We run packing and small-assembly lines at our own sites, and our own fitters repair them.
We need a ceiling-mounted SCARA robot arm that picks from the conveyors under our overhead frames.

1. 150 arms a year, at about $9,000 each without the control cabinet.
2. Reach 700 mm. It must also work in to a radius of 250 mm, and sweep at least 300° about its first axis.
3. Vertical travel at least 180 mm. Tool raised: nothing lower than 625 mm below the frame. Tool lowered: shaft end at least 680 mm below it.
4. Payload up to 5 kg, mostly 2 kg or less. Tool speed at full stretch at least 7 m/s with 2 kg and 5 m/s with 5 kg; vertically 900 mm/s. Tool rotation 1,500°/s, ±300°.
5. Repeatability ±0.05 mm.
6. The frame is two rails with 165 mm clear between them along their whole length and 450 mm of headroom. Fixings: four M10 on 173 x 190 mm, and two 8 mm dowels 202 mm apart across the rails, midway along the pattern. Whatever swings stays 15 mm below the rails.
7. Our grippers clamp 30 mm of a 25 mm shaft, with a set screw on a flat. They need two 4 mm air lines and an 8-pole M12 signal socket nearby.
8. Supply 230 V, 1,450 W of motors in all, through our size 6B two-lever plug from above.
9. Dry indoor use, IP20. No loose cable may catch goods, and no grease may drip on them.
10. The load must not fall when power fails.
11. Motors and any back-up batteries are changed with the arm hanging, and a battery change must not lose its position.
12. Mass at most 35 kg.
13. The maker should have machining, sheet-metal, welding and assembly shops, and regular suppliers of castings, forgings, profiles, plastics, coatings and drives.

# The design

## What the frame leaves free

The arm hangs from a plate under the rails. The first drive stands above it, between the rails, in a housing 149 mm wide. Everything else must swing below the rails, yet end no lower than 625 mm with the tool raised.

Links of 310 and 390 mm give the 700 mm reach. With the elbow limited to ±145°, the inner radius is √(310² + 390² − 2·310·390·cos 35°) = 224 mm.

The hard load case is a fast swing at full stretch, with the shoulder at 375°/s and the elbow at 470°/s. The payload's acceleration is 6.54² x 0.31 + 14.75² x 0.39 = 98 m/s². With the tool down and the payload centred at the shaft's end, that force acts 0.56 m below the elbow bearing.

## Fitting a lift between rails and conveyor

| Choice | Taken | Alternative | Why it loses |
|---|---|---|---|
| What rises | The tool shaft only | The whole forearm | With payload, about 17 kg weighs 167 N, nearly all of the lift's 170 N rated force |
| Lift drive | On top of the forearm, 325 mm high | Below it | Even without a spacer it would end 314 + 325 = 639 mm under the rails |
| Forearm's level | On a 116.5 mm spacer | Straight on the elbow's output flange | 243 mm would remain for the 325 mm tower |
| Joint motors | Beside the axis, with a belt | On the axis | They fill the only protected way for the cables |
| Reduction | Strain wave gears | Planetary, 3 arcmin of play | 0.00087 x 700 = 0.6 mm at the tool |
| Links | Extruded | Milled from solid | A 13 kg block for an upper arm under 4 kg works against the price aim |

The tower's top passes 35 mm below the rails and 15 mm below the plate. The plate's M10 heads are sunk, because the shoulder's stop dog passes 1 mm below the plate and would strike the front two, and the tower would clear the rear two by only 5 mm.

## Shoulder and elbow

Both joints use a 32:40 tooth belt and a hollow 50:1 gear with its flexspline held, so its output gives 51:1, or 63.75:1 in all.

| Joint | Motor | Motor torque at the joint, 75% efficient | Gear, rated / peak |
|---|---|---|---|
| Shoulder | 750 W, 2.39 N m | 114 N m | 76 / 216 N m |
| Elbow | 400 W, 1.27 N m | 61 N m | 39 / 98 N m |

The gears set the limits. With 5 kg at full stretch, the payload has 5 x 0.7² = 2.45 kg m² and the arm an estimated 4. The 216 N m peak then gives 33 rad/s², which reaches shoulder speed in 0.2 s.

Tilt decides the speed rule. At full speed, the swing force on 5 kg alone would put 5 x 98 x 0.56 = 274 N m on an elbow bearing good for 258. With 2 kg, the estimated total is 215. Above 2 kg the controller therefore lowers the combined speed, to 80% at 5 kg, for an estimated 220.

A dog at each joint meets a buffered screw head at ±172° and ±150°, beyond the controller's ±170° and ±145°.

## One shaft that lifts and turns

A 25 mm shaft has both screw and spline grooves. Turning its screw nut lifts it, and turning its spline nut rolls it. The lift motor must follow each roll to hold the height.

- Lift: 200 W, 0.64 N m x 1.25 x 2π / 0.025 m x 0.85 = 171 N, rated as 170 N. Shaft and payload weigh about 62 N.
- Roll: 100 W through a 5:1 gearbox and a 16:40 belt, 0.32 N m x 12.5 x 0.88 = 3.5 N m.

Each needs a brake. The lift brake holds 1.3 x 1.25 x 2π / 0.025 = 408 N. The load could still unwind the shaft through the spline nut, with 62 x 0.025 / 2π = 0.25 N m; the roll brake holds 0.32 x 12.5 = 4 N m.

The screw nut's ring has 1 mm of diametral room in the plinth. The shaft lines it up with the spline nut before its screws are tightened.

## Cables through two turning joints

Acetal sleeves with 28 and 23 mm bores keep the harness off the fast wave generators. Split grommets grip it on both sides of each joint. The free lengths of 500 and 460 mm see 170 / 0.50 = 340°/m and 145 / 0.46 = 315°/m; the cable is rated for 360°/m.

## Pieces for 150 arms a year

| Pieces | Material | Process, and what it asks |
|---|---|---|
| Upper arm, forearm | 6063-T6 | Extruded; one section end to end, seats faced afterwards |
| Base housing | A356 | Sand cast round one core; 4 mm walls, 2.6° draft |
| Flange plate, plinth, motor mounts, dogs | 6061-T6 | Milled |
| Neck, elbow flange, spacer, caps, exit ring and sleeve | 6061-T6 | Turned; on neck and elbow flange, the gear pilot, bearing and seal seats in one chucking |
| Pulleys | 6061-T6 | Turned, grooves milled |
| Hatches, end plates, panel, pulley discs, harness bridge | 5052-H32 | Laser cut; bridge bent |
| Harness brackets | DC01 | Laser cut, bent |
| Cover posts | 6061-T6 | Sawn, tapped |
| Elbow cover, tall cover, motor pod | ABS | Moulded; 2.5 mm walls, drafted |
| Cable sleeves | Acetal | Turned |
| Stop collars | C45 | Turned, slit |
| Bumpers | NBR | Cut from sheet |
| Battery board | FR4 | Etched, populated |

Steel links of the same sections would add about 10 kg and break the mass limit. Three cover moulds are much tooling for this volume. They give curved shells with their screw bosses in one piece, but the price depends on several years of orders.

Servos, reducers, gearbox, shaft with nuts, belts, bearings, seals, connector and fasteners are bought. Shoulder and elbow share one driven pulley, and lift and roll another.

## Building it, and working on it overhead

The shoulder gear and drive go on the plate first, then the neck. The upper arm and forearm are built on the bench and bolted on from below and from inside. The harness is threaded last, before the covers close.

For service, both arms are turned in line with the gap between the rails. The elbow and tall covers, and the motors under them, then lift up through it. The pod comes off downward. The lift and roll brakes act through their belts, so taking off either motor or belt would let the shaft drop: it must first be lowered, without its load, onto its lower stop. The housing rises 170 mm with its cables connected. Two cells hang under a hatch in its roof, and one keeps the encoder counts while the other is changed.

## Verdict on each need

| Need | Verdict |
|---|---|
| 150 a year, $9,000 | Not costed: bought parts, tooling and labour must be priced before release |
| Reach, inner radius, sweep | Met: 700 mm; 224 mm against 250; 340° against 300° |
| Vertical travel | Met: 200 mm against 180 |
| Levels below the frame | Met: 564 mm raised, at most 625; 764 mm lowered, at least 680 |
| Payload | 5 kg at reduced swing speed, with an estimated 220 of 258 N m on the elbow bearing; to be tested |
| Tool speed | 7.8 m/s with 2 kg and 6.2 m/s with 5 kg, from the joint speeds; to be tested |
| Vertical and roll speed, roll range | 1,000 mm/s and 1,800°/s, to be tested; ±360° against ±300°, met |
| ±0.05 mm | To be tested |
| Frame | Met: hole pattern; 149 mm in the 165 mm between the rails; of 450 mm headroom, 202 mm high without the plug, 372 mm with the housing lifted |
| Swing clearance | Met: 21 mm against 15, at the shoulder dog |
| Gripper, air, signals | Met: 33.5 mm of free shaft against 30, with a flat; two air unions and an M12 socket under the forearm |
| Supply | Met: 230 V, 750 + 400 + 200 + 100 = 1,450 W, 6B connector |
| IP20 | To be tested |
| No loose cable | Missed between panel and gripper, whose lines run outside; the arm's own cables run inside |
| No grease drips | Lip seals and O-rings close the gears' inputs and flanges; their roller bearings are ordered with seals, and the shaft's nuts with wipers; to be tested |
| Load held without power | Met: 408 N against 62 N, 4 N m against 0.25 N m |
| Service while hanging | Access provided; to be tested |
| 35 kg | 27 to 30 kg estimated; to be weighed |
| Maker's shops and suppliers | Not shown: no maker is named; his shops and suppliers must be checked against the brief's list, which also asks for welding and forgings |

Three weak spots stay open. The shoulder and elbow belts lie round the harness, which must be unplugged and drawn back to change them; the buyer's fitters have yet to say whether that suits them. The single dowels beside the spigots at neck, elbow flange and spacer foot have 0.04 mm of room for an estimated ±0.04 mm of scatter, so perhaps one joint in ten needs fitting by hand, until one hole of each pair is made a slot like the plinth's. The shoulder cables work close to their twist rating: a twisting test must prove their life, or their loop in the arm's tail must grow. A fourth is a miss: the gripper's lines need slack outside the arm for lift and roll, and tying them clear of the goods still leaves that slack loose. Before release they must be given a guide that takes up the slack over the whole lift and roll. The model still lacks this guide.

design.py (build123d, millimetres) builds the pieces and their assembly, and ends with product, the parts list, where each made piece names the folder of its shop programs. Its other words: bodies: what moves as one, the first standing still; joins: how the copies of a body hold; joints: a tree, each at 0 in the pose drawn; stops: copies that meet at the end of a range; couples: gears, screws, belts and cables; cables: drawn only; order: each copy with the way it comes from, and how far; show: about six seconds of the product at work; stands: false if it is held, hung or bolted down; mounted: what a wall, door or bench holds; carries: the load of its use; yearly: how many are made in a year; spec: the ratings, loads, sizes and flows of such a product; drives: what moves each axis; tools: tool points with their payload; unit: two parts of one bought reducer or screw. Part 1 of 3:

FILE: design.py
"""Ceiling-mounted four-axis SCARA, 700 mm reach, drawn with both arms stretched out along -x."""

import functools
import math
from typing import NamedTuple

from build123d import *


# ================================================================ kinds of sizes


class Arm(NamedTuple):
    """A crowned aluminium extrusion, measured from the axis that it turns about."""
    reach: float    # to the next axis
    nose: float     # beyond the next axis
    tail: float     # behind its own axis
    width: float
    height: float
    crown: float
    deck: float     # floor and roof
    side: float


class Gear(NamedTuple):
    """A hat-type strain wave gear; heights are measured down from its mounting face."""
    rim_d: float
    rim_h: float
    ring_d: float       # outer ring of the crossed roller bearing
    ring_h: float
    hub_d: float        # its inner ring
    hub_h: float
    waist_d: float
    waist_h: float
    spline_d: float     # circular spline
    height: float
    cup_d: float        # flexspline
    bore: float         # through the wave generator
    fixed_circle: float
    output_circle: float
    screw: float
    cap_rise: float     # of the wave generator's upper bearing, over the mounting face
    rim_seal: tuple     # O-rings: bore, cord
    output_seal: tuple


class Servo(NamedTuple):
    frame: float
    length: float       # behind its face, with brake and encoder
    brake: float
    pilot: float
    circle: float
    screw: float
    shaft: float
    shaft_l: float
    plug_y: float


class Pulley(NamedTuple):
    teeth: int
    bore: float
    hub_d: float = 0
    set_screw: float = 0


class Mount(NamedTuple):
    """A motor's plate on two solid legs, which lead its heat into the link; measured from the motor's axis and the feet."""
    height: float
    thick: float
    half: float     # of the plate's length and width
    outer: float    # half width over the legs
    leg: float      # half length of a leg
    screws: tuple   # x, y


class Dog(NamedTuple):
    """A stop lug, saddled on a joint's round output: x is outward from the axis, z as on the piece that carries it."""
    seat: float
    clear: float    # round the gear
    back: float
    width: float
    nose: float     # its width where it meets the buffer
    low: float
    step: float
    top: float
    buffer: float   # from the axis
    screws: tuple   # y, heights


class Holes(NamedTuple):
    """A pattern of like holes: "drill", "tap", "ream" or "bore", entering at points along a direction."""
    kind: str
    d: float
    at: list
    into: tuple
    depth: float
    through: bool = False
    head: tuple = ()    # counterbore: diameter, depth
    sink: float = 0     # countersink or lead-in, across


# ================================================================ sizes

UP, DOWN = (0, 0, 1), (0, 0, -1)
LEAD_IN = 0.5
RECESS = 1.5        # depth of the pilots
FIT = 0.04          # goes onto a bore, or comes off its spigot
PRESS = 0.08        # interference of the acetal sleeves
PITCH = {3: 0.5, 4: 0.7, 5: 0.8, 6: 1.0, 8: 1.25}
CLEAR = {3: 3.4, 4: 4.5, 5: 5.5, 6: 6.6}
CAP_HEAD = {3: 5.5, 4: 7, 5: 8.5, 6: 10, 8: 13}
KEY_FLATS, LOW_KEY_FLATS = {3: 2.5, 4: 3, 5: 4, 6: 5, 8: 6}, {3: 2, 4: 2.5, 5: 3}      # of cap screws, and of button and countersunk ones
COUNTERBORE = {3: 6.5, 4: 8, 5: 10, 6: 11}
WASHER = {4: (4.3, 9, 0.8), 5: (5.3, 10, 1)}
KEY = {8: (3, 1.2), 10: (3, 1.2), 14: (5, 2), 19: (6, 2.5)}     # DIN 6885: width, height above the shaft
DOWEL_D, DOWEL_L = 4, 8
DOWEL_DEPTH = DOWEL_L / 2 + 0.2

# Arms
UPPER = Arm(reach=310, nose=66, tail=84, width=132, height=80, crown=4.5, deck=10, side=4.5)
FORE = Arm(reach=390, nose=54, tail=72, width=115, height=70, crown=4, deck=8, side=3.5)
SKIM = 1                                # milled off the inside of a floor, where something is seated on it
ARM_EDGE, ARM_FILLET = 1.5, 4
LID_T, LID_INSET = 3, 5                 # end plates and hatches
HATCH_D, PANEL_D, HATCH_LAP = 100, 60, 8    # flush in the undersides
PANEL_AT = (-180, 10)
HARNESS_WAY, DRIVER_WAY = 50, 11        # under the shoulder: one opening for the harness, one for each screw
PULLEY_WINDOW, MOTOR_WINDOW = (-337, -256, 28), (-222, -143, 45)     # roof openings: from, to, half width
MOTOR_WINDOW_R, GEAR_SCREW_WAY = 9, 10
TOOL_WINDOW, RING_WAY = (-390, -214, 37.5), 80
POD_WINDOW = (-311, -248, 23)
WINDOW_R, SMALL_R = 6, 4.5

# Base
PLATE_X, PLATE_W, PLATE_T, PLATE_CORNER = (-80, 172), 226, 20, 10
PLATE_POCKET, PLATE_POCKET_H = (74, 154, 40), 16      # behind the gear's seat: from, to, half width
CEILING_X, CEILING_Y, CEILING_SINK = (-33, 140), 95, (18, 11)      # four M10 cap screws, sunk because the tall cover swings under them
HOUSING_X, HOUSING_W, HOUSING_H, HOUSING_DRAFT = (-65, 158), 149, 164, 2.6
HOUSING_WALL, HOUSING_R = 4, 7
HOUSING_PAD, PAD_END = 4, 72            # under the front of the roof
FOOT_W, FOOT_T, FOOT_SCREW = 12.5, 4, (6.7, 50)      # at the ends, so that the gantry can bear on the plate's sides
SOCKET_AT = (1.5, 27)
SOCKET_CUT, SOCKET_PITCH, SOCKET_FLANGE = (52, 35), (70, 32), (80, 43, 4)     # heavy-duty connector, size 6B
SOCKET_L, SOCKET_H, GASKET_T, INSERT_DROP = 60, 22, 1, 16
LEVER_PIVOT, LEVER_T = (23, 12), 1.5
AIR_INLETS = [(82, 53), (100, 46)]
BRIDGE_X, BRIDGE_W, BRIDGE_H, BRIDGE_FOOT = (-35, 35), 100, 68, 17
SHEET_T, SHEET_R = 2, 2
BATTERY_AT, BATTERY_HATCH, BATTERY_WINDOW, BATTERY_SCREW = (3, -29), (104, 56), (84, 49), (47, 18)      # flush in the roof
SCALLOP_D, SCALLOP_H, SCALLOP_OUT = 16, 5.5, 5      # lets a fingertip under the hatch's end
BOARD, BOARD_POST, CLINCH_D = (80, 46, 1.6), 10, 4.2
BOARD_HOLES = [(x, y) for x in (-35, 35) for y in (18, -18)]
BOARD_OUTLET = (18, -18.3)
CELLS, CELL_PEGS, PEG_D = [(-26, 13), (-26, -5)], [(2.75, 6), (49.23, -6)], 2.64      # AA cell holder, Keystone 2460

# Shoulder and elbow
# The gears have the catalogue's bolt circles: 12 on 132 and 16 on 100 (size 32), 12 on 102 and 16 on 77 (size 25).
GEAR_32 = Gear(142, 5, 139, 25.5, 108, 33, 109, 37.5, 110, 43.5, 82, 35, 132, 100, 5, 12, (110, 1.5), (84, 1.5))
GEAR_25 = Gear(110, 4, 108, 19.5, 83, 23.5, 83.5, 28.5, 85, 34.5, 62, 29, 102, 77, 4, 0, (84, 1.5), (64, 1))
GEAR_RATIO = 51                         # 50:1 gears, flexspline held, circular spline out
JOURNAL, BEARING_D, BEARING_W = 45, 58, 7           # 6809
BEARING_SEAT = BEARING_D + 0.02         # H7
SHIM_T, END_PLAY = 0.5, 0.05            # the shim is picked at assembly, so that a shoulder takes the wave generator's thrust each way
UPPER_SEAL, LOWER_SEAL = (JOURNAL, 55, 5), (40, 47, 4)      # shaft, bore, width
LOWER_SEAL_DROP = 4.7                   # of its seat, under the lower bearing's
CAP_D, CAP_T, CAP_H, CAP_LIP = 65, 3.5, 13.8, 0.8   # boss, flange, height over the bearing's underside
CAP_RIM_PLAY = 0.4                      # the cap is piloted by its boss, in a bore that is cut together with the gear's recess
GEAR_SEAT, GEAR_HEAD = RECESS + CAP_T, 5.5          # the recess takes the cap's flange too; the shoulder's screws are sunk
SEAL_DEPTH = 0.77                       # of a groove, in cords
INPUT_CIRCLE = 40
NECK_D, NECK_H = 115, 52.5
NECK_CIRCLE, NECK_GRIP, NECK_RELIEF = 86, 12.5, 24
FLANGE_D, FLANGE_H, FLANGE_GRIP = 95, 17.5, 12.5
RIM = 2                                 # round the circular spline
SPACER_D, SPACER_H = 60, 116.5
SPACER_FOOT, SPACER_FOOT_H, SPACER_CONE, SPACER_CONE_H, FOOT_CIRCLE = 103, 15, 78, 7, 73
SPACER_BORE, SPACER_END, SPACER_CIRCLE, SPACER_SPIGOT = 50, 12, 39, 56
STUB_D, STUB_L, SKIRT_GAP = 56, 16, 0.2             # the elbow flange's stub, inside the spacer
JOINT_DOWEL, FOOT_DOWEL = 23.5, 46      # from the axis
SHOULDER_SLEEVE, ELBOW_SLEEVE = (32, 28, 36, 14), (27, 23, 30, 14)     # outside, bore, foot, length of the seat
SLEEVE_FOOT, SLEEVE_PLAY = 2, 0.15      # the foot lies below the joint's face, so the bolts clamp metal only

# Hard stops: a dog behind each joint meets a buffered screw head opposite it
SHOULDER_DOG = Dog(seat=NECK_D / 2, clear=72.5, back=94, width=36, nose=8, low=20, step=53, top=93.5, buffer=90, screws=(9.6, (28, 46)))
ELBOW_DOG = Dog(seat=FLANGE_D / 2, clear=56.5, back=68, width=51, nose=51, low=2, step=19, top=49.5, buffer=68, screws=(7.5, (10.5,)))
DOG_TURN, DOG_GRIP, NOSE_H = 45, 8, 9
STOP_SCREW, BUFFER_D = 8, 17
SHOULDER_LIMIT, ELBOW_LIMIT = 170, 145  # the controller's

# Servos and belts (HTD 5M)
SERVO_750 = Servo(80, 107, 0, 70, 90, 5, 19, 35, 14)
SERVO_400 = Servo(60, 91, 0, 50, 70, 5, 14, 30, 14)
SERVO_200 = Servo(60, 100, 28, 50, 70, 5, 14, 30, 14)
SERVO_100 = Servo(40, 95, 28, 30, 46, 4, 8, 25, 11)
SERVO_FLANGE, ENCODER_L, PLUG = 7, 22, (11, 10, 14)
GEARBOX_D, GEARBOX_L, GEARBOX_PILOT, GEARBOX_CIRCLE, GEARBOX_SHAFT, GEARBOX_RATIO = 40, 46, 26, 34, 26, 5
BELT_PITCH, BELT_W, BELT_BACK, PITCH_LINE = 5, 12, 1.7, 0.57
GROOVE_W, GROOVE_H, TOOTH_R = 3.2, 2.16, 0.45
TEETH_W, RIM_T, RIM_OVER, HUB_L, PULLEY_GAP, ROLL_GAP = 14, 1.5, 2.7, 7, 8, 6
SHOULDER_PULLEY, SERVO_PULLEY, ROLL_PULLEY = Pulley(32, 19, 38, 4), Pulley(32, 14, 32, 4), Pulley(16, 10, 22, 3)
GEAR_PULLEY, NUT_PULLEY = Pulley(40, 34), Pulley(40, 26)
PULLEY_PILOT, GEAR_DISC_T, NUT_DISC_T = 2, 2, 3
DRIVEN_H, MOTOR_PULLEY_H = RIM_T + TEETH_W, TEETH_W + RIM_T + HUB_L
SHOULDER_SPAN, ELBOW_SPAN, LIFT_SPAN, ROLL_SPAN = 100, 125, 79.8, 103.2   # belts 380, 430, 340 and 350 long
SHOULDER_MOUNT = Mount(height=33, thick=7, half=40, outer=55, leg=17, screws=(29, 47.5))
ELBOW_MOUNT = Mount(height=33, thick=7, half=30, outer=43, leg=11, screws=(21, 37))
LIFT_MOUNT = ELBOW_MOUNT._replace(height=56)
ROLL_MOUNT = Mount(height=33, thick=5, half=21, outer=36, leg=21, screws=(13, 30))
MOUNT_FOOT, MOUNT_R, MOUNT_PLAY, PILOT_PLAY, TAKE_UP = 6, 11, 0.5, 0.3, 2.5

# Tool end
SHAFT_D, SHAFT_DROP = 25, 144
SHAFT_BORE, SHAFT_LEAD, SHAFT_L = 18, 25, 510
SPLINE_R, SPLINE_ANGLE = 1.5, 255
STROKE_UP, STROKE_DOWN, OVERTRAVEL = 10, 190, 5     # 200 of working stroke, and then the way to each bumper
NUT_D, NUT_CIRCLE, NUT_TAIL_D, NUT_TAIL_L = 48, 38, 34, 15
RING_D, RING_L, RING_FLANGE, RING_T, RING_CIRCLE = 62, 18, 78, 7, 70
RING_FLOAT = 1                          # in the plinth's bore, so that the shaft lines the screw nut up with the spline nut
EXIT_D, EXIT_H, EXIT_LIP, GUARD_D, GUARD_L = 85, 32, 3, 40, 46.5        # the guard's length takes in its bumper
GUARD_PRESS, GUARD_PLAY = 0.06, 0.5     # tight in the exit ring and short of the spline nut's ring, so that the screws clamp the forearm's floor
COLLAR_D, COLLAR_H, COLLAR_SLIT, COLLAR_SCREW, COLLAR_SEAT, COLLAR_TURN = 50, 17, 1.5, 19.5, 6, 60
CLIP_GROOVE, CLIP_T, CLIP_RECESS = (23.9, 1.3), 1.2, (35, 1.5)          # DIN 471, 25, sunk behind each collar
BUMPER_BORE, BUMPER_T = 27, 10
THRUST_WASHER = (26, 44, 1.5)

# Covers; plinth and tall cover are measured from the tool axis
COVER_WALL = 2.5
COVER_DRAFT = 0.6                       # on the upright walls of tall cover and pod
LEAN = math.tan(math.radians(COVER_DRAFT))
HOOD_X, HOOD_W, HOOD_H, HOOD_DRAFT, HOOD_R, HOOD_LIP, HOOD_LIP_T = (-340, -137), 92, 57, 2.5, 5, 11, 2
HOOD_BIB = (-366, 43)                   # the front lip: its end and half width
PLINTH_NOSE, PLINTH_CORNER, PLINTH_END, PLINTH_W, PLINTH_H = -55, -41, 207, 102, 19
PLINTH_T, COVER_PLAY = 17, 0.4          # floor of the recess that locates the tall cover
PLINTH_WINDOW = (52, 190, 28)
DOWEL_SLOT = (1, DOWEL_D + FIT)         # for the plinth's rear dowel, ISO 2338 m6: between its centres, width
TALL_H, TALL_END, STEP_H, STEP_END, TALL_W, TALL_R, TALL_FALL = 308, 126, 88, 196.5, 95, 12, 3
TALL_NOSE, TALL_CORNER, TALL_SHOULDER, TALL_EDGE = -51, (-46, 33), 30, 4
APRON_R, NOSE_R = 40.5, 36.5
SWEEP = [(80, 177), (76, 121), (67, 87), (51, 56), (30, 36), (4, 26), (-22, 21.5), (-60, 19)]     # edge of the flanks
SWEEP_ROOT = [(71, 177), (67, 122), (59, 90), (44, 61), (24, 41), (1, 29), (-23, 23), (-60, 19.5)]
APRON = [(43, 312), (40, 249), (37.5, 201), (32, 157), (22, 120), (10, 95), (-1, 81), (-15, 75.5)]
POST_D, POST_L, POST_AT = 10, 300, (41, 18)         # inside the lift belt's loop, clear of its teeth
REAR_POST, REAR_POST_AT = 80, (184.5, 38)
BOSS_T, BOSS_SEAT = 8, 5
POD_FRONT, POD_CENTRE, POD_W, POD_H, POD_R = -41.5, 11, 71, 110, 8     # from the roll motor's axis
POD_LIP_X, POD_LIP_W, POD_LIP_T, POD_LIP_R, POD_SEAT = (-52, 49), 84, 9, 18, 6

# Harness
GROMMET_SEAT, GROMMET_D = 25, 30
ARM_CABLES = {"elbow power": (6, -7.2, -2), "elbow encoder": (4.5, -7.3, 3.6), "arm earth": (3, -6, -6.6)}      # diameter, and place in the bundle
FORE_CABLES = {
    "lift power": (6, -5, 1.6), "lift encoder": (4.5, 0.5, -2.7), "lift brake": (3.5, -2, -6.2), "roll power": (5, 5.1, -0.3), "roll encoder": (4.5, -1.5, 5.8),
    "roll brake": (3.5, 4.4, -4.8), "user": (4.5, 3.9, 4.6), "air 1": (4, -5.1, -3.6), "air 2": (4, 0.4, 1.8), "earth": (3, 1.4, -6.6)}
BUNDLE = {**ARM_CABLES, **{name: (d, u + 2.9, v) for name, (d, u, v) in FORE_CABLES.items()}}
BASE_CABLES = {"shoulder power": (6.5, 0, 2.4), "shoulder encoder": (4.5, -2.2, -3), "base earth": (3, 2, -2.4)}
BUNDLE_TURN, BEND, LOOP_R = 180, 26, 31     # the bundle's roll at the connector, the radius of its turns, and of its loop in the upper arm's tail
BRACKET_W, BRACKET_EYE, BRACKET_FOOT, BRACKET_SCREW = 32, 21, 18, (12, 10)
BRACKET_AT = {"shoulder": (-116, 34.5), "elbow": (-232, 39), "forearm": (-127, 0)}
BYPASS = (41, 52)                       # where the bundle passes the elbow motor: y, z
BASE_EARTH, UPPER_EARTH, FORE_EARTH = (68, -61), (-235, 38), (-235, -31)

# Levels
UPPER_Z = 381
PLATE_Z = UPPER_Z + UPPER.height - RECESS + NECK_H + GEAR_32.height - RECESS
FLANGE_Z = UPPER_Z + RECESS - GEAR_25.height
SPACER_Z = FLANGE_Z - FLANGE_H - SPACER_H
FORE_Z = SPACER_Z - FORE.height
STUB_Z = SPACER_H - STUB_L                                  # where the elbow flange bears in the spacer
SPLINE_RING_Z, SCREW_RING_Z = FORE.deck - SKIM, FORE.height + PLINTH_T
SHOULDER_FACE = PLATE_T + SHOULDER_MOUNT.height             # motor faces, above the underside of their link
ELBOW_FACE = UPPER.deck - SKIM + ELBOW_MOUNT.height
LIFT_FACE = SCREW_RING_Z + LIFT_MOUNT.height
ROLL_FACE = FORE.deck + ROLL_MOUNT.height - ROLL_MOUNT.thick
PULLEY_DROP = PULLEY_GAP + DRIVEN_H                         # from there to the driven pulley's underside
ELBOW_MOTOR_X, TOOL_X, ROLL_X = ELBOW_SPAN - UPPER.reach, -FORE.reach, ROLL_SPAN - FORE.reach
SPLINE_PULLEY_Z, SCREW_PULLEY_Z = ROLL_FACE + ROLL_GAP + HUB_L, LIFT_FACE - PULLEY_DROP
LIFT_TOP, LIFT_BOTTOM = STROKE_UP + OVERTRAVEL, -STROKE_DOWN - OVERTRAVEL
LOWER_COLLAR_Z = -EXIT_H - GUARD_L - LIFT_TOP - COLLAR_H    # the collars' outer faces
UPPER_COLLAR_Z = SCREW_PULLEY_Z + DRIVEN_H + NUT_DISC_T - LIFT_BOTTOM + THRUST_WASHER[2] + BUMPER_T + COLLAR_H


# ================================================================ hole patterns


def ring(circle, count, z, start=0, x=0, y=0):
    turns = [math.radians(start + 360 * k / count) for k in range(count)]
    return [(x + circle / 2 * math.cos(t), y + circle / 2 * math.sin(t), z) for t in turns]


def pairs(xs, y, z):
    return [(x, side * y, z) for x in xs for side in (1, -1)]


def four(half, z, x=0, y=0):
    return [(x + a * half[0], y + b * half[1], z) for a in (-1, 1) for b in (1, -1)]


def tapped(d, at, into, depth, through=False):
    return Holes("tap", d, at, into, depth, through)


def clear(d, at, into, depth, head=0):
    return Holes("drill", CLEAR[d], at, into, depth, True, (COUNTERBORE[d], head) if head else ())


def sunk(d, at, into, depth):
    return Holes("drill", CLEAR[d], at, into, depth, True, sink=2.24 * d)


def dowelled(at, into):
    return Holes("ream", DOWEL_D, at, into, DOWEL_DEPTH)


def bored(d, at, into, depth, through=False):
    return Holes("bore", d, at, into, depth, through, sink=d + 2 * LEAD_IN)


def gear_screws(gear, z, x=0):
    return ring(gear.fixed_circle, 12, z, 15, x)


def neck_screws(z):
    """Between the counterbores of the gear's screws."""
    return ring(NECK_CIRCLE, 8, z, 11.25)


def spacer_screws(z):
    return ring(SPACER_CIRCLE, 10, z, 18)


def toward_dog(point, x=0):
    return tuple(Vector(point).rotate(Axis.Z, DOG_TURN) + Vector(x, 0, 0))


def dog_screws(dog, x):
    y, heights = dog.screws
    return [p for z in heights for p in pairs([x], y, z)]


def dog_holes(dog):
    depth = dog.back - dog.seat
    return [clear(6, dog_screws(dog, dog.back), (-1, 0, 0), depth + 2, depth - DOG_GRIP)]


def dog_threads(dog):
    return [tapped(6, [toward_dog(p) for p in dog_screws(dog, dog.seat)], toward_dog((-1, 0, 0)), 14)]


def stop_place(dog, x=0):
    return toward_dog((-dog.buffer, 0, 0), x)


def mastering_hole(dog, x=0):
    """The joint stands at zero when its dog touches a gauge pin that is stuck in here."""
    return Holes("ream", DOWEL_D, [toward_dog((dog.back - 6, -(dog.nose + DOWEL_D) / 2, 0), x)], UP, 6)


def stop_angle(dog):
    return round(180 - math.degrees(math.asin((dog.nose + BUFFER_D) / 2 / dog.buffer)), 1)


def corner_screws(arm):
    """Across the section and up it."""
    y = arm.width / 2 - arm.crown - LID_INSET + 1
    return [(side * y, z) for side in (1, -1) for z in (LID_INSET, arm.height - LID_INSET)]


def arm_ends(arm):
    return -arm.reach - arm.nose, arm.tail


def end_holes(arm):
    return [tapped(3, [(x, y, z) for y, z in corner_screws(arm)], (way, 0, 0), 8) for x, way in zip(arm_ends(arm), (1, -1))]


def hatch_screws(d, z, x=0, y=0):
    return ring(d - HATCH_LAP - 1, 4, z, 45, x, y)


def hatch_holes(arm, d, opening, x=0, y=0):
    return [bored(d + 0.5, [(x, y, 0)], UP, LID_T), bored(opening, [(x, y, LID_T)], UP, arm.deck - LID_T, True),
            tapped(3, hatch_screws(d, LID_T, x, y), UP, arm.deck - LID_T, True)]


def bracket_screws(z, x=0, y=0, way=1):
    return [(x + way * BRACKET_SCREW[0], y + side * BRACKET_SCREW[1], z) for side in (1, -1)]


def bracket_holes(arm, name):
    return sunk(3, bracket_screws(arm.height, *BRACKET_AT[name], -1), DOWN, arm.deck)


def housing_screws(z):
    out, y = FOOT_SCREW
    return [(x, side * y, z) for x in (HOUSING_X[0] - out, HOUSING_X[1] + out) for side in (1, 0, -1)]


def bridge_screws(z):
    return pairs((BRIDGE_X[0] + 7, BRIDGE_X[1] - 7), BRIDGE_W / 2 + BRIDGE_FOOT - 6, z)


def board_posts(z):
    return [(x, y, z) for x, y in BOARD_HOLES]


def socket_screws(z, x=0, y=0):
    return four((SOCKET_PITCH[0] / 2, SOCKET_PITCH[1] / 2), z, x, y)


def hood_screws(z):
    return pairs((-UPPER.reach, HOOD_X[1] - 15), (HOOD_W + HOOD_LIP) / 2 + 0.5, z)


def pod_screws(z, x=0):
    return pairs([x + POD_LIP_X[0] + 6.5], 27.5, z) + pairs([x + POD_LIP_X[1] - 10], 31, z)


def plinth_screws(z, x=0):
    return pairs([x - 39], 29, z) + pairs([x + 45, x + 115], 43, z)


def plinth_dowels(z, x=0):
    return [(x + 25, -44, z), (x + 100, 44, z)]


def rear_posts(z):
    return pairs([REAR_POST_AT[0]], REAR_POST_AT[1], z)


def post_places(z):
    return pairs([POST_AT[0]], POST_AT[1], z)


def ring_screws(z, x=0):
    return ring(RING_CIRCLE, 6, z, 30, x)


def servo_screws(servo, z):
    return ring(servo.circle, 4 if servo.frame > 40 else 2, z, 45)


PANEL_SOCKET, PANEL_AIR = (-9, 0), [(9, 9), (9, -9)]

PLATE_HOLES = [
    Holes("drill", 11, pairs(CEILING_X, CEILING_Y, PLATE_T), DOWN, PLATE_T, True),
    bored(CEILING_SINK[0], pairs(CEILING_X, CEILING_Y, 0), UP, CEILING_SINK[1]),
    Holes("ream", 8, pairs([sum(CEILING_X) / 2], CEILING_Y + 6, PLATE_T), DOWN, 10),      # ceiling dowels
    bored(GEAR_32.rim_d + FIT, [(0, 0, 0)], UP, GEAR_SEAT),
    bored(CAP_D, [(0, 0, GEAR_SEAT)], UP, PLATE_T - GEAR_SEAT, True),
    clear(5, gear_screws(GEAR_32, PLATE_T), DOWN, PLATE_T - GEAR_SEAT, GEAR_HEAD),
    tapped(5, four(SHOULDER_MOUNT.screws, PLATE_T, SHOULDER_SPAN), DOWN, 11),
    tapped(4, housing_screws(PLATE_T) + bridge_screws(PLATE_T) + [(*BASE_EARTH, PLATE_T)], DOWN, 10),
    tapped(STOP_SCREW, [stop_place(SHOULDER_DOG)], UP, 14), mastering_hole(SHOULDER_DOG)]
HOUSING_HOLES = [
    sunk(4, housing_screws(FOOT_T), DOWN, FOOT_T),
    tapped(4, socket_screws(HOUSING_H, *SOCKET_AT), DOWN, HOUSING_WALL + HOUSING_PAD, True),
    Holes("drill", 10.2, [(x, y, HOUSING_H) for x, y in AIR_INLETS], DOWN, HOUSING_WALL, True),
    tapped(3, four(BATTERY_SCREW, HOUSING_H - LID_T, *BATTERY_AT), DOWN, HOUSING_WALL + HOUSING_PAD - LID_T, True),
    bored(SCALLOP_D, [(BATTERY_AT[0] + BATTERY_HATCH[0] / 2 + SCALLOP_OUT, BATTERY_AT[1], HOUSING_H)], DOWN, SCALLOP_H)]
BATTERY_HATCH_HOLES = [sunk(3, four(BATTERY_SCREW, LID_T), DOWN, LID_T), Holes("drill", CLINCH_D, board_posts(LID_T), DOWN, LID_T, True)]
NECK_HOLES = [
    clear(5, ring(GEAR_32.output_circle, 16, 0), UP, NECK_H, NECK_H - NECK_GRIP),
    tapped(6, neck_screws(0), UP, 18),
    dowelled([(JOINT_DOWEL, 0, 0)], UP)]
UPPER_HOLES = [
    bored(NECK_D + FIT, [(0, 0, UPPER.height)], DOWN, RECESS),
    bored(SHOULDER_SLEEVE[1] + 2, [(0, 0, UPPER.height - RECESS)], DOWN, UPPER.deck - RECESS, True),
    clear(6, neck_screws(UPPER.height - RECESS), DOWN, UPPER.deck - RECESS),
    dowelled([(JOINT_DOWEL, 0, UPPER.height - RECESS)], DOWN),
    bracket_holes(UPPER, "shoulder"), bracket_holes(UPPER, "elbow"),
    tapped(3, hood_screws(UPPER.height), DOWN, UPPER.deck, True),
    tapped(4, [(*UPPER_EARTH, UPPER.height)], DOWN, UPPER.deck, True),
    Holes("drill", GEAR_SCREW_WAY, gear_screws(GEAR_25, UPPER.height, -UPPER.reach)[1:-1], DOWN, UPPER.deck, True),      # the other two lie under the pulley's window
    bored(GEAR_25.rim_d + FIT, [(-UPPER.reach, 0, 0)], UP, GEAR_SEAT),
    bored(CAP_D, [(-UPPER.reach, 0, GEAR_SEAT)], UP, UPPER.deck - GEAR_SEAT, True),
    clear(4, gear_screws(GEAR_25, GEAR_SEAT, -UPPER.reach), UP, UPPER.deck - GEAR_SEAT),
    tapped(5, four(ELBOW_MOUNT.screws, 0, ELBOW_MOTOR_X), UP, UPPER.deck, True),
    tapped(STOP_SCREW, [stop_place(ELBOW_DOG, -UPPER.reach)], UP, UPPER.deck, True), mastering_hole(ELBOW_DOG, -UPPER.reach),
    *hatch_holes(UPPER, HATCH_D, HARNESS_WAY), Holes("drill", DRIVER_WAY, neck_screws(LID_T), UP, UPPER.deck - LID_T, True),
    *end_holes(UPPER)]
FLANGE_HOLES = [
    clear(4, ring(GEAR_25.output_circle, 16, 0), UP, FLANGE_H, FLANGE_H - FLANGE_GRIP),
    tapped(6, spacer_screws(-STUB_L), UP, 15),
    dowelled([(JOINT_DOWEL, 0, -STUB_L)], UP)]
SPACER_HOLES = [
    clear(6, spacer_screws(STUB_Z), DOWN, SPACER_END),
    dowelled([(JOINT_DOWEL, 0, STUB_Z)], DOWN),
    tapped(5, ring(FOOT_CIRCLE, 16, 0), UP, SPACER_FOOT_H + SPACER_CONE_H - 2, True),
    dowelled([(FOOT_DOWEL, 0, 0)], UP)]
FORE_HOLES = [
    # The seats of spacer, plinth and spline nut are all cut from the roof's side, in the set-up that faces it.
    bored(SPACER_SPIGOT, [(0, 0, FORE.height)], DOWN, FORE.deck, True),
    clear(5, ring(FOOT_CIRCLE, 16, FORE.height), DOWN, FORE.deck),
    dowelled([(FOOT_DOWEL, 0, FORE.height)] + plinth_dowels(FORE.height, TOOL_X), DOWN),
    bracket_holes(FORE, "forearm"),
    tapped(4, plinth_screws(FORE.height, TOOL_X), DOWN, FORE.deck, True),
    bored(RING_WAY, [(TOOL_X, 0, FORE.height)], DOWN, FORE.deck, True),
    Holes("bore", RING_FLANGE + 1, [(TOOL_X, 0, FORE.deck)], DOWN, SKIM),
    bored(RING_D + FIT, [(TOOL_X, 0, SPLINE_RING_Z)], DOWN, SPLINE_RING_Z, True),
    clear(4, ring_screws(0, TOOL_X), UP, FORE.deck),
    tapped(4, [(*FORE_EARTH, 0)], UP, FORE.deck, True),
    tapped(3, pod_screws(0, ROLL_X), UP, FORE.deck, True),
    *hatch_holes(FORE, HATCH_D, HATCH_D - 2 * HATCH_LAP), *hatch_holes(FORE, PANEL_D, PANEL_D - 2 * HATCH_LAP, *PANEL_AT), *end_holes(FORE)]
PLINTH_HOLES = [
    bored(RING_D + RING_FLOAT, [(0, 0, PLINTH_T)], DOWN, PLINTH_T, True),
    tapped(4, ring_screws(PLINTH_T), DOWN, 12),
    clear(4, plinth_screws(PLINTH_T), DOWN, PLINTH_T, 5),
    tapped(5, rear_posts(PLINTH_T) + four(LIFT_MOUNT.screws, PLINTH_T, LIFT_SPAN), DOWN, 11),
    clear(5, post_places(0), UP, PLINTH_T, 6),
    dowelled(plinth_dowels(0)[:1], UP)]
EXIT_HOLES = [tapped(4, ring_screws(0), DOWN, 13)]
GEAR_PULLEY_HOLES = [clear(3, ring(INPUT_CIRCLE, 6, DRIVEN_H), DOWN, DRIVEN_H - PULLEY_PILOT)]
NUT_PULLEY_HOLES = [clear(4, ring(NUT_CIRCLE, 6, DRIVEN_H), DOWN, DRIVEN_H - PULLEY_PILOT)]
GEAR_DISC_HOLES = [clear(3, ring(INPUT_CIRCLE, 6, GEAR_DISC_T), DOWN, GEAR_DISC_T)]
NUT_DISC_HOLES = [sunk(4, ring(NUT_CIRCLE, 6, NUT_DISC_T), DOWN, NUT_DISC_T)]
POST_HOLES = [tapped(5, [(0, 0, 0)], UP, 15), tapped(5, [(0, 0, POST_L)], DOWN, 15)]
COLLAR_HOLES = [
    clear(5, [(COLLAR_SCREW, COLLAR_D / 2, COLLAR_H / 2)], (0, -1, 0), COLLAR_D / 2, COLLAR_D / 2 - COLLAR_SEAT),
    tapped(5, [(COLLAR_SCREW, 0, COLLAR_H / 2)], (0, -1, 0), 19, True)]
ROLL_MOUNT_HOLES = [
    bored(GEARBOX_PILOT + PILOT_PLAY, [(0, 0, ROLL_MOUNT.height)], DOWN, ROLL_MOUNT.thick, True),
    sunk(4, ring(GEARBOX_CIRCLE, 4, ROLL_MOUNT.height, 45), DOWN, ROLL_MOUNT.thick),
    tapped(4, four(ROLL_MOUNT.screws, 0), UP, 10)]
HATCH_HOLES = [sunk(3, hatch_screws(HATCH_D, 0), UP, LID_T)]
PANEL_HOLES = [
    sunk(3, hatch_screws(PANEL_D, 0), UP, LID_T),
    Holes("drill", 12.2, [(*PANEL_SOCKET, 0)], UP, LID_T, True),
    Holes("drill", 10.2, [(x, y, 0) for x, y in PANEL_AIR], UP, LID_T, True)]
BRACKET_HOLES = [Holes("drill", CLINCH_D, bracket_screws(0), UP, SHEET_T, True)]


def cap_holes(gear):
    return [clear(gear.screw, gear_screws(gear, 0), UP, CAP_T)]


def mount_holes(mount, servo):
    return [bored(servo.pilot + PILOT_PLAY, [(0, 0, mount.height)], DOWN, mount.thick, True), tapped(servo.screw, servo_screws(servo, mount.height), DOWN, mount.thick, True)]


def end_plate_holes(arm):
    return [sunk(3, [(y, z, LID_T) for y, z in corner_screws(arm)], DOWN, LID_T)]


def set_screw_hole(pulley):
    return [tapped(pulley.set_screw, [(pulley.hub_d / 2, 0, TEETH_W + RIM_T + HUB_L / 2)], (-1, 0, 0), (pulley.hub_d - pulley.bore) / 2, True)]


# ================================================================ sketch and feature helpers

ON_FLOOR = (Align.CENTER, Align.CENTER, Align.MIN)
HANGING = (Align.CENTER, Align.CENTER, Align.MAX)
piece = functools.cache


def chamfered(profile):
    """(diameter, z[, chamfer]) corners of a turned section, as (radius, z) points."""
    corners = [Vector(p[0] / 2, p[1]) for p in profile]
    points = []
    for k, (corner, p) in enumerate(zip(corners, profile)):
        beside = corners[k - 1], corners[(k + 1) % len(corners)]
        points += [corner + (other - corner).normalized() * p[2] for other in beside] if len(p) > 2 else [corner]
    return [(p.X, p.Y) for p in points]


def half_section(profile):
    with BuildSketch(Plane.XZ) as section:
        with BuildLine():
            Polyline(chamfered(profile), close=True)
        make_face()
    return section.sketch


def turn(profile, mode=Mode.ADD):
    revolve(half_section(profile), Axis.Z, mode=mode)


def outline(corners, plane=Plane.XY):
    """A flat face through (x, y[, radius]) corners."""
    with BuildSketch(plane) as sketch:
        with BuildLine():
            Polyline([c[:2] for c in corners], close=True)
        make_face()
        for c in corners:
            if len(c) > 2:
                fillet(sketch.vertices().sort_by_distance(c[:2])[0], c[2])
    return sketch.sketch


def oblong(x0, x1, half, r):
    return [(x0, -half, r), (x1, -half, r), (x1, half, r), (x0, half, r)]


def symmetric(corners):
    """Completes the corners on the -y side of an outline."""
    return corners + [(c[0], -c[1], *c[2:]) for c in reversed(corners)]


def pilot_drill(holes):
    """Diameter and full depth of the drill that goes before a tap or reamer."""
    if holes.kind == "tap":
        return holes.d - PITCH[holes.d], holes.depth + 2 * PITCH[holes.d]
    return holes.d - 0.2, holes.depth + 0.6


def drill(patterns):
    """Cuts hole patterns into the part that is being built."""
    for holes in patterns:
        profile = [(0, 0)]
        if holes.head:
            profile += [(holes.head[0], 0), (holes.head[0], -holes.head[1]), (holes.d, -holes.head[1])]
        else:
            profile += [(holes.sink, 0), (holes.d, (holes.d - holes.sink) / 2)] if holes.sink else [(holes.d, 0)]
        profile += [(holes.d, -holes.depth)]
        if holes.through or holes.kind == "bore":
            profile += [(0, -holes.depth)]
        else:
            d, depth = pilot_drill(holes)
            profile += [(d, -holes.depth), (d, -depth), (0, -depth - d / 2 * math.tan(math.radians(20)))]
        with BuildPart(mode=Mode.PRIVATE) as cutter:
            turn(profile)
        with Locations(*[Plane(p, z_dir=-Vector(holes.into)).location for p in holes.at]):
            add(cutter.part, mode=Mode.SUBTRACT)


def slots(places, d, depth):
    """Slots along x, in which a motor is slid to tension its belt."""
    with BuildSketch(Plane.XY.offset(places[0][2])) as sketch:
        with Locations(*[p[:2] for p in places]):
            SlotCenterToCenter(2 * TAKE_UP, CLEAR[d])
    extrude(sketch.sketch, depth, mode=Mode.SUBTRACT)


# ================================================================ base


def plate_outline():
    (x0, x1), half, c = PLATE_X, PLATE_W / 2, PLATE_CORNER
    return symmetric([(x0, c - half), (x0 + c, -half), (x1 - c, -half), (x1, c - half)])


@piece
def make_flange_plate():
    with BuildPart() as plate:
        extrude(outline(plate_outline()), PLATE_T)
        extrude(outline(oblong(*PLATE_POCKET, 10), Plane.XY.offset(PLATE_T)), -PLATE_POCKET_H, mode=Mode.SUBTRACT)
        drill(PLATE_HOLES)
    return plate.part


def drafted_box(xs, width, z0, z1, draft, r, inset, edge):
    """A box that narrows upward from its size at z = 0, with rounded corners and top."""
    sections = []
    for z in (z0, z1):
        step = inset + z * math.tan(math.radians(draft))
        sections.append(outline(oblong(xs[0] + step, xs[1] - step, width / 2 - step, r), Plane.XY.offset(z)))
    with BuildPart(mode=Mode.PRIVATE) as box:
        loft(sections, ruled=True)
        fillet(box.edges().group_by(Axis.Z)[-1], edge)
    return box.part


def lip_roots(box, z, xs, width, length):
    """The straight edges, over that length, where a drafted box meets its lips."""
    level = box.edges().filter_by_position(Axis.Z, z - 0.01, z + 0.01)
    return [e for e in level if e.length > length and xs[0] < e.center().X < xs[1] and abs(e.center().Y) < width / 2]


def rounded(size, r, at=(0, 0), z=0):
    with BuildSketch(Plane.XY.offset(z)) as sketch:
        with Locations(at):
            RectangleRounded(*size, r)
    return sketch.sketch


def roof_openings():
    """Name, outline and depth."""
    through, recess = HOUSING_WALL + HOUSING_PAD, [size + 1 for size in BATTERY_HATCH]
    return [("connector opening", rounded(SOCKET_CUT, 3.5, SOCKET_AT, HOUSING_H), through),
            ("hatch recess", rounded(recess, WINDOW_R + 0.5, BATTERY_AT, HOUSING_H), LID_T),
            ("battery opening", rounded(BATTERY_WINDOW, 3.5, BATTERY_AT, HOUSING_H), through)]


def housing_outside(stock=0):
    """With stock, the feet stand that much lower."""
    with BuildPart(mode=Mode.PRIVATE) as body:
        add(drafted_box(HOUSING_X, HOUSING_W, -stock, HOUSING_H, HOUSING_DRAFT, HOUSING_R, 0, 4))
        add(drafted_box((HOUSING_X[0] - FOOT_W, HOUSING_X[1] + FOOT_W), HOUSING_W - 2 * HOUSING_R - 4, -stock, FOOT_T, HOUSING_DRAFT, 3, 0, 0.8))
        fillet(lip_roots(body.part, FOOT_T, HOUSING_X, HOUSING_W, HOUSING_W / 2), 2)
    return body.part


def housing_room(stock=0):
    """Lower in front, where the roof has threads, than over the motor."""
    roof = HOUSING_H - HOUSING_WALL
    with BuildPart(mode=Mode.PRIVATE) as room:
        add(drafted_box(HOUSING_X, HOUSING_W, -stock, roof - HOUSING_PAD, HOUSING_DRAFT, HOUSING_R - 3, HOUSING_WALL, 3))
        add(drafted_box((PAD_END - 12, HOUSING_X[1]), HOUSING_W, -stock, roof, HOUSING_DRAFT, HOUSING_R - 3, HOUSING_WALL, 3))
    return room.part


@piece
def make_base_housing():
    with BuildPart() as housing:
        add(housing_outside())
        add(housing_room(), mode=Mode.SUBTRACT)
        for _, opening, depth in roof_openings():
            extrude(opening, -depth, mode=Mode.SUBTRACT)
        drill(HOUSING_HOLES)
    return housing.part


@piece
def make_battery_hatch():
    """Lifts out with the board and its cells."""
    with BuildPart() as hatch:
        extrude(rounded(BATTERY_HATCH, WINDOW_R), LID_T)
        drill(BATTERY_HATCH_HOLES)
    return hatch.part


@piece
def make_harness_bridge():
    """Spans the shoulder pulley: holds the harness over the axis."""
    leg, toe, t, r = BRIDGE_W / 2, BRIDGE_W / 2 + BRIDGE_FOOT, SHEET_T, SHEET_R
    upper = [(toe, t), (leg, t, r), (leg, BRIDGE_H, r + t)]
    lower = [(leg - t, BRIDGE_H - t, r), (leg - t, 0, r + t), (toe, 0)]
    mirrored = lambda corners: [(-c[0], *c[1:]) for c in reversed(corners)]
    with BuildPart() as bridge:
        extrude(outline(upper + mirrored(upper) + mirrored(lower) + lower, Plane.YZ.offset(BRIDGE_X[0])), BRIDGE_X[1] - BRIDGE_X[0], dir=(1, 0, 0))
        drill([Holes("drill", GROMMET_SEAT, [(0, 0, BRIDGE_H)], DOWN, t, True), clear(4, bridge_screws(t), DOWN, t)])
    return bridge.part


@piece
def make_harness_bracket():
    t, r, top = SHEET_T, SHEET_R, BRACKET_EYE + BRACKET_W / 2
    section = [(0, 0, r + t), (BRACKET_FOOT, 0), (BRACKET_FOOT, t), (t, t, r), (t, top), (0, top)]
    with BuildPart() as bracket:
        extrude(outline(section, Plane.XZ), BRACKET_W / 2, both=True)
        fillet(bracket.edges().filter_by(Axis.X).group_by(Axis.Z)[-1], BRACKET_W / 2 - 1)
        drill([Holes("drill", GROMMET_SEAT, [(0, 0, BRACKET_EYE)], (1, 0, 0), t, True), *BRACKET_HOLES])
    return bracket.part


@piece
def make_battery_board():
    with BuildPart() as board:
        with BuildSketch():
            RectangleRounded(*BOARD[:2], 2)
            with Locations(*BOARD_HOLES):
                Circle(1.6, mode=Mode.SUBTRACT)
            with Locations(*CELLS), Locations(*CELL_PEGS):
                Circle(PEG_D / 2, mode=Mode.SUBTRACT)
        extrude(amount=BOARD[2])
    return board.part


# ================================================================ shoulder and elbow


def seal_groove(seal, z, way):
    """Squeezes the cord by 23%."""
    bore, cord = seal
    mid, depth = bore + cord, way * SEAL_DEPTH * cord
    turn([(mid - 1.35 * cord, z), (mid + 1.35 * cord, z), (mid + 1.35 * cord, z + depth), (mid - 1.35 * cord, z + depth)], Mode.SUBTRACT)


def cap_profile(gear):
    shoulder, top, seal = gear.cap_rise + BEARING_W + SHIM_T + END_PLAY, gear.cap_rise + CAP_H, UPPER_SEAL[1]
    rim, boss = gear.rim_d - CAP_RIM_PLAY, CAP_D - FIT
    return [(BEARING_SEAT, 0, LEAD_IN), (rim, 0, LEAD_IN), (rim, CAP_T, LEAD_IN), (boss, CAP_T), (boss, top, LEAD_IN), (JOURNAL + 3, top),
            (JOURNAL + 3, top - CAP_LIP), (seal, top - CAP_LIP), (seal, shoulder, 0.3), (BEARING_SEAT, shoulder)]


def input_cap(gear):
    """Lies on the gear's own face, under its screws: closes the grease room, and holds the upper bearing, its shim and its lip seal."""
    with BuildPart() as cap:
        turn(cap_profile(gear))
        drill(cap_holes(gear))
    return cap.part


@piece
def make_shoulder_input_cap():
    return input_cap(GEAR_32)


@piece
def make_elbow_input_cap():
    return input_cap(GEAR_25)


def output_seat(gear, face, outside, sleeve, relief):
    """From the rim inward: pilot for the circular spline, seats of the lower bearing and its lip seal, the relief under them, bore for the cable sleeve."""
    floor, seal = face - LEAD_IN - BEARING_W, LOWER_SEAL[1]
    seat = floor - LOWER_SEAL_DROP
    return [(outside, face + RIM, LEAD_IN), (gear.spline_d + FIT, face + RIM, LEAD_IN), (gear.spline_d + FIT, face), (BEARING_SEAT, face, LEAD_IN),
            (BEARING_SEAT, floor), (BEARING_D - 4, floor), (BEARING_D - 4, floor - 0.5), (seal, floor - 0.5, 0.3), (seal, seat), (seal - 3, seat),
            (seal - 3, seat - relief), (sleeve[0], seat - relief, 0.3)]


def neck_profile():
    tube, _, foot, _ = SHOULDER_SLEEVE
    return [(tube, SLEEVE_FOOT, LEAD_IN), (foot, SLEEVE_FOOT), (foot, 0, LEAD_IN), (NECK_D, 0, LEAD_IN), *output_seat(GEAR_32, NECK_H, NECK_D, SHOULDER_SLEEVE, NECK_RELIEF)]


@piece
def make_neck():
    with BuildPart() as neck:
        turn(neck_profile())
        drill(NECK_HOLES + dog_threads(SHOULDER_DOG))
    return neck.part


def flange_profile():
    tube, _, foot, _ = ELBOW_SLEEVE
    return [(tube, SLEEVE_FOOT - STUB_L, 0.3), (foot, SLEEVE_FOOT - STUB_L), (foot, -STUB_L, 0.3), (STUB_D, -STUB_L, LEAD_IN), (STUB_D, 0),
            (FLANGE_D, 0, 1.5), *output_seat(GEAR_25, FLANGE_H, FLANGE_D, ELBOW_SLEEVE, 1)]


@piece
def make_elbow_flange():
    # The spacer's upper flange is a piece of its own, so that its sunk screws can be cut and reached
    with BuildPart() as flange:
        turn(flange_profile())
        drill(FLANGE_HOLES + dog_threads(ELBOW_DOG))
    return flange.part


def spacer_profile():
    """The skirt stops short of the elbow flange, so that the screws clamp the stub's end."""
    top, way = SPACER_H - SKIRT_GAP, ELBOW_SLEEVE[1] + 1
    return [(SPACER_BORE, -3, LEAD_IN), (SPACER_SPIGOT - FIT, -3, LEAD_IN), (SPACER_SPIGOT - FIT, 0), (SPACER_FOOT, 0, LEAD_IN), (SPACER_FOOT, SPACER_FOOT_H, 1.5),
            (SPACER_CONE, SPACER_FOOT_H), (SPACER_D, SPACER_FOOT_H + SPACER_CONE_H), (SPACER_D, top, 0.3), (STUB_D + FIT, top, LEAD_IN), (STUB_D + FIT, STUB_Z),
            (way, STUB_Z, LEAD_IN), (way, STUB_Z - SPACER_END), (SPACER_BORE, STUB_Z - SPACER_END)]


@piece
def make_spacer():
    with BuildPart() as spacer:
        turn(spacer_profile())
        drill(SPACER_HOLES)
    return spacer.part


def sleeve_profile(sleeve, length):
    tube, bore, foot, seat = sleeve
    return [(bore, SLEEVE_PLAY, LEAD_IN), (foot - 0.2, SLEEVE_PLAY, 0.3), (foot - 0.2, SLEEVE_FOOT), (tube + PRESS, SLEEVE_FOOT), (tube + PRESS, seat),
            (tube - 0.2, seat + 1), (tube - 0.2, length, LEAD_IN), (bore, length, LEAD_IN)]


SLEEVE_TOP = GEAR_DISC_T + 3 - PULLEY_GAP       # from the motor's face: level with the heads of the pulley's screws
SHOULDER_SLEEVE_L = NECK_H + GEAR_32.height - RECESS + SHOULDER_FACE + SLEEVE_TOP
ELBOW_SLEEVE_L = STUB_L + FLANGE_H + GEAR_25.height - RECESS + ELBOW_FACE + SLEEVE_TOP


@piece
def make_shoulder_sleeve():
    """Turns with the arm, and keeps the harness off the wave generator."""
    with BuildPart() as sleeve:
        turn(sleeve_profile(SHOULDER_SLEEVE, SHOULDER_SLEEVE_L))
    return sleeve.part


@piece
def make_elbow_sleeve():
    with BuildPart() as sleeve:
        turn(sleeve_profile(ELBOW_SLEEVE, ELBOW_SLEEVE_L))
    return sleeve.part


def dog_plan(dog, radius, width, z=0):
    half = width / 2
    tip = math.sqrt(radius ** 2 - half ** 2)
    with BuildSketch(Plane.XY.offset(z)) as plan:
        with BuildLine():
            ThreePointArc((tip, half), (radius, 0), (tip, -half))
            Polyline((tip, -half), (dog.back, -half), (dog.back, half), (tip, half))
        make_face()
    return plan.sketch


def stop_dog(dog):
    with BuildPart() as lug:
        extrude(dog_plan(dog, dog.seat, dog.width, dog.low), dog.step - dog.low, dir=UP)
        extrude(dog_plan(dog, dog.clear, dog.width, dog.step), dog.top - NOSE_H - dog.step, dir=UP)
        extrude(dog_plan(dog, dog.clear, dog.nose, dog.top - NOSE_H), NOSE_H, dir=UP)
        drill(dog_holes(dog))
    return lug.part


@piece
def make_shoulder_dog():
    return stop_dog(SHOULDER_DOG)


@piece
def make_elbow_dog():
    return stop_dog(ELBOW_DOG)


# ================================================================ pulleys and motor mounts


def tip_d(pulley):
    return pulley.teeth * BELT_PITCH / math.pi - 2 * PITCH_LINE


def rim_d(pulley):
    return round(tip_d(pulley) + 2 * RIM_OVER)


def groove_root(pulley):
    """Radius of the centre of a groove's round root."""
    return tip_d(pulley) / 2 - GROOVE_H + GROOVE_W / 2


def cut_teeth(pulley, z):
    with BuildSketch(mode=Mode.PRIVATE) as teeth:
        Circle(tip_d(pulley) / 2)
        with PolarLocations(groove_root(pulley), pulley.teeth):
            Circle(GROOVE_W / 2, mode=Mode.SUBTRACT)
        fillet([v for v in teeth.vertices() if Vector(v).length > tip_d(pulley) / 2 - 0.001], TOOTH_R)
    with BuildSketch(Plane.XY.offset(z)) as grooves:
        Circle(tip_d(pulley) / 2 + 1)
        add(teeth.sketch, mode=Mode.SUBTRACT)
    extrude(grooves.sketch, TEETH_W, dir=UP, mode=Mode.SUBTRACT)


def keyway_depth(pulley):
    return pulley.bore / 2 + KEY[pulley.bore][1] + 0.3

def motor_pulley_profile(pulley):
    tip, rim, end = tip_d(pulley), rim_d(pulley), MOTOR_PULLEY_H
    return [(pulley.bore, 0, LEAD_IN), (tip, 0, 0.3), (tip, TEETH_W), (rim, TEETH_W, 0.3), (rim, TEETH_W + RIM_T, 0.3), (pulley.hub_d, TEETH_W + RIM_T),
            (pulley.hub_d, end, LEAD_IN), (pulley.bore, end, LEAD_IN)]


def motor_pulley(pulley):
    """Fitted with its flange under the belt."""
    with BuildPart() as wheel:
        turn(motor_pulley_profile(pulley))
        cut_teeth(pulley, 0)
        Box(keyway_depth(pulley), KEY[pulley.bore][0], MOTOR_PULLEY_H, align=(Align.MIN, Align.CENTER, Align.MIN), mode=Mode.SUBTRACT)
        drill(set_screw_hole(pulley))
    return wheel.part


@piece
def make_shoulder_motor_pulley():
    return motor_pulley(SHOULDER_PULLEY)


@piece
def make_motor_pulley():
    return motor_pulley(SERVO_PULLEY)


@piece
def make_roll_pulley():
    return motor_pulley(ROLL_PULLEY)


def driven_profile(pulley, pilot):
    tip, rim = tip_d(pulley), rim_d(pulley)
    return [(rim, 0, 0.3), (rim, RIM_T, 0.3), (tip, RIM_T), (tip, DRIVEN_H, 0.3), (pulley.bore, DRIVEN_H, LEAD_IN), (pulley.bore, PULLEY_PILOT),
            (pilot + FIT, PULLEY_PILOT), (pilot + FIT, 0, LEAD_IN)]


def driven_pulley(pulley, pilot, holes):
    """Its own flange lies under the belt; a disc under its screws is the upper flange."""
    with BuildPart() as wheel:
        turn(driven_profile(pulley, pilot))
        cut_teeth(pulley, RIM_T)
        drill(holes)
    return wheel.part


@piece
def make_gear_pulley():
    return driven_pulley(GEAR_PULLEY, JOURNAL, GEAR_PULLEY_HOLES)


@piece
def make_nut_pulley():
    return driven_pulley(NUT_PULLEY, NUT_D, NUT_PULLEY_HOLES)


def pulley_disc(pulley, thick, holes):
    with BuildPart() as disc:
        Cylinder(rim_d(pulley) / 2, thick, align=ON_FLOOR)
        Hole(pulley.bore / 2)
        drill(holes)
    return disc.part


@piece
def make_gear_pulley_disc():
    return pulley_disc(GEAR_PULLEY, GEAR_DISC_T, GEAR_DISC_HOLES)


@piece
def make_nut_pulley_disc():
    """Flush on top, where the upper bumper lands."""
    return pulley_disc(NUT_PULLEY, NUT_DISC_T, NUT_DISC_HOLES)


def mount_feet(mount):
    return oblong(-mount.half, mount.half, mount.outer, 5)


def mount_top(mount):
    """Plate and legs, notched at the corners for the screws in the feet."""
    half, leg = mount.half, mount.leg
    return symmetric([(-half, -half, 3), (-leg, -half, MOUNT_R), (-leg, -mount.outer), (leg, -mount.outer), (leg, -half, MOUNT_R), (half, -half, 3)])


def cut_channel(mount):
    Box(2 * mount.half, 2 * (mount.half + MOUNT_PLAY), mount.height - mount.thick, align=ON_FLOOR, mode=Mode.SUBTRACT)


def motor_mount(mount, servo):
    """The servo stands on it shaft down; pulley and belt lie between the legs."""
    with BuildPart() as body:
        extrude(outline(mount_feet(mount)), MOUNT_FOOT, dir=UP)
        extrude(outline(mount_top(mount)), mount.height, dir=UP)
        cut_channel(mount)
        slots(four(mount.screws, 0), 5, MOUNT_FOOT)
        drill(mount_holes(mount, servo))
    return body.part


@piece
def make_shoulder_motor_mount():
    return motor_mount(SHOULDER_MOUNT, SERVO_750)


@piece
def make_elbow_motor_mount():
    return motor_mount(ELBOW_MOUNT, SERVO_400)


@piece
def make_lift_motor_mount():
    return motor_mount(LIFT_MOUNT, SERVO_200)


@piece
def make_roll_motor_mount():
    """The gearbox hangs between its legs. The forearm's floor has the slots: its screws are reached from the pod's side."""
    with BuildPart() as body:
        extrude(outline(mount_feet(ROLL_MOUNT)), ROLL_MOUNT.height, dir=UP)
        cut_channel(ROLL_MOUNT)
        drill(ROLL_MOUNT_HOLES)
    return body.part


# ================================================================ arms


def arm_section(arm, plane=Plane.XY, hollow=False):
    """The extrusion's outside, or the room in it: flat above and below, crowned at the sides."""
    crown = arm.width / 2 - arm.side * hollow
    radius = (arm.crown ** 2 + (arm.height / 2) ** 2) / (2 * arm.crown) - arm.side * hollow
    rise = arm.height / 2 - arm.deck * hollow
    flat, mid = crown - radius + math.sqrt(radius ** 2 - rise ** 2), arm.height / 2
    with BuildSketch(plane) as section:
        with BuildLine():
            for side in (1, -1):
                ThreePointArc((side * flat, mid - rise), (side * crown, mid), (side * flat, mid + rise))
                Line((-flat, mid + side * rise), (flat, mid + side * rise))
        make_face()
        fillet(section.vertices(), ARM_FILLET if hollow else ARM_EDGE)
    return section.sketch


def extrusion(arm):
    nose, tail = arm_ends(arm)
    with BuildPart(mode=Mode.PRIVATE) as tube:
        extrude(arm_section(arm, Plane.YZ.offset(nose)), tail - nose, dir=(1, 0, 0))
        extrude(arm_section(arm, Plane.YZ.offset(nose), hollow=True), tail - nose, dir=(1, 0, 0), mode=Mode.SUBTRACT)
    return tube.part


def motor_pad():
    """On the upper arm's floor, just inside the window that the cutter comes through."""
    x0, x1, half = MOTOR_WINDOW
    return oblong(x0 + 0.5, x1 - 0.5, half - 0.5, MOTOR_WINDOW_R - 0.5)


@piece
def make_upper_arm():
    """The roof stays closed between its two windows, and the floor round the shoulder's screws, so that the tube is stiff in twist."""
    with BuildPart() as arm:
        add(extrusion(UPPER))
        for window in (oblong(*PULLEY_WINDOW, WINDOW_R), oblong(*MOTOR_WINDOW, MOTOR_WINDOW_R)):
            extrude(outline(window, Plane.XY.offset(UPPER.height)), -UPPER.deck, mode=Mode.SUBTRACT)
        extrude(outline(motor_pad(), Plane.XY.offset(UPPER.deck)), -SKIM, mode=Mode.SUBTRACT)
        drill(UPPER_HOLES)
    return arm.part


@piece
def make_forearm():
    with BuildPart() as arm:
        add(extrusion(FORE))
        extrude(outline(oblong(*TOOL_WINDOW, WINDOW_R), Plane.XY.offset(FORE.height)), -FORE.deck, mode=Mode.SUBTRACT)
        extrude(outline(oblong(*POD_WINDOW, SMALL_R)), FORE.deck, mode=Mode.SUBTRACT)
        slots(four(ROLL_MOUNT.screws, 0, ROLL_X), 4, FORE.deck)
        drill(FORE_HOLES)
    return arm.part


def end_plate(arm):
    with BuildPart() as plate:
        extrude(arm_section(arm), LID_T, dir=UP)
        drill(end_plate_holes(arm))
    return plate.part


@piece
def make_upper_arm_end_plate():
    return end_plate(UPPER)


@piece
def make_forearm_end_plate():
    return end_plate(FORE)


@piece
def make_hatch():
    """Closes the way to an arm's bolt circle."""
    with BuildPart() as hatch:
        Cylinder(HATCH_D / 2, LID_T, align=ON_FLOOR)
        drill(HATCH_HOLES)
    return hatch.part


@piece
def make_user_panel():
    with BuildPart() as panel:
        Cylinder(PANEL_D / 2, LID_T, align=ON_FLOOR)
        drill(PANEL_HOLES)
    return panel.part


# ================================================================ tool end


def plinth_outline():
    half = PLINTH_W / 2
    with BuildSketch() as plan:
        with BuildLine():
            ThreePointArc((PLINTH_CORNER, half), (PLINTH_NOSE, 0), (PLINTH_CORNER, -half))
            FilletPolyline((PLINTH_CORNER, -half), (PLINTH_END, -half), (PLINTH_END, half), (PLINTH_CORNER, half), radius=2)
        make_face()
    return plan.sketch


def cover_recess():
    return tall_plan(TALL_EDGE + COVER_PLAY, -COVER_PLAY, Plane.XY.offset(PLINTH_T))


def dowel_slot():
    """Points at the front dowel's hole: that one locates the plinth, and the rear dowel only keeps it from turning."""
    front, rear = map(Vector, plinth_dowels(0))
    with BuildSketch() as slot:
        with Locations(Plane(rear, x_dir=rear - front, z_dir=UP)):
            SlotCenterToCenter(*DOWEL_SLOT)
    return slot.sketch


@piece
def make_plinth():
    """Carries the screw nut, the lift motor and the tall cover."""
    with BuildPart() as plinth:
        extrude(plinth_outline(), PLINTH_H, dir=UP)
        extrude(cover_recess(), PLINTH_H, dir=UP, mode=Mode.SUBTRACT)
        extrude(outline(oblong(*PLINTH_WINDOW, WINDOW_R)), PLINTH_T, mode=Mode.SUBTRACT)
        extrude(dowel_slot(), DOWEL_DEPTH, dir=UP, mode=Mode.SUBTRACT)
        chamfer(plinth.edges(Select.LAST).group_by(Axis.Z)[0], LEAD_IN)
        drill(PLINTH_HOLES)
    return plinth.part


def exit_ring_profile():
    """Like its sleeve, measured from the forearm's underside."""
    lip = EXIT_LIP - EXIT_H
    return [(GUARD_D + 0.2, -EXIT_H, LEAD_IN), (EXIT_D, -EXIT_H, 1), (EXIT_D, 0, LEAD_IN), (RING_D + FIT, 0, LEAD_IN), (RING_D + FIT, lip), (GUARD_D + 0.2, lip, LEAD_IN)]


@piece
def make_exit_ring():
    with BuildPart() as body:
        turn(exit_ring_profile())
        drill(EXIT_HOLES)
    return body.part
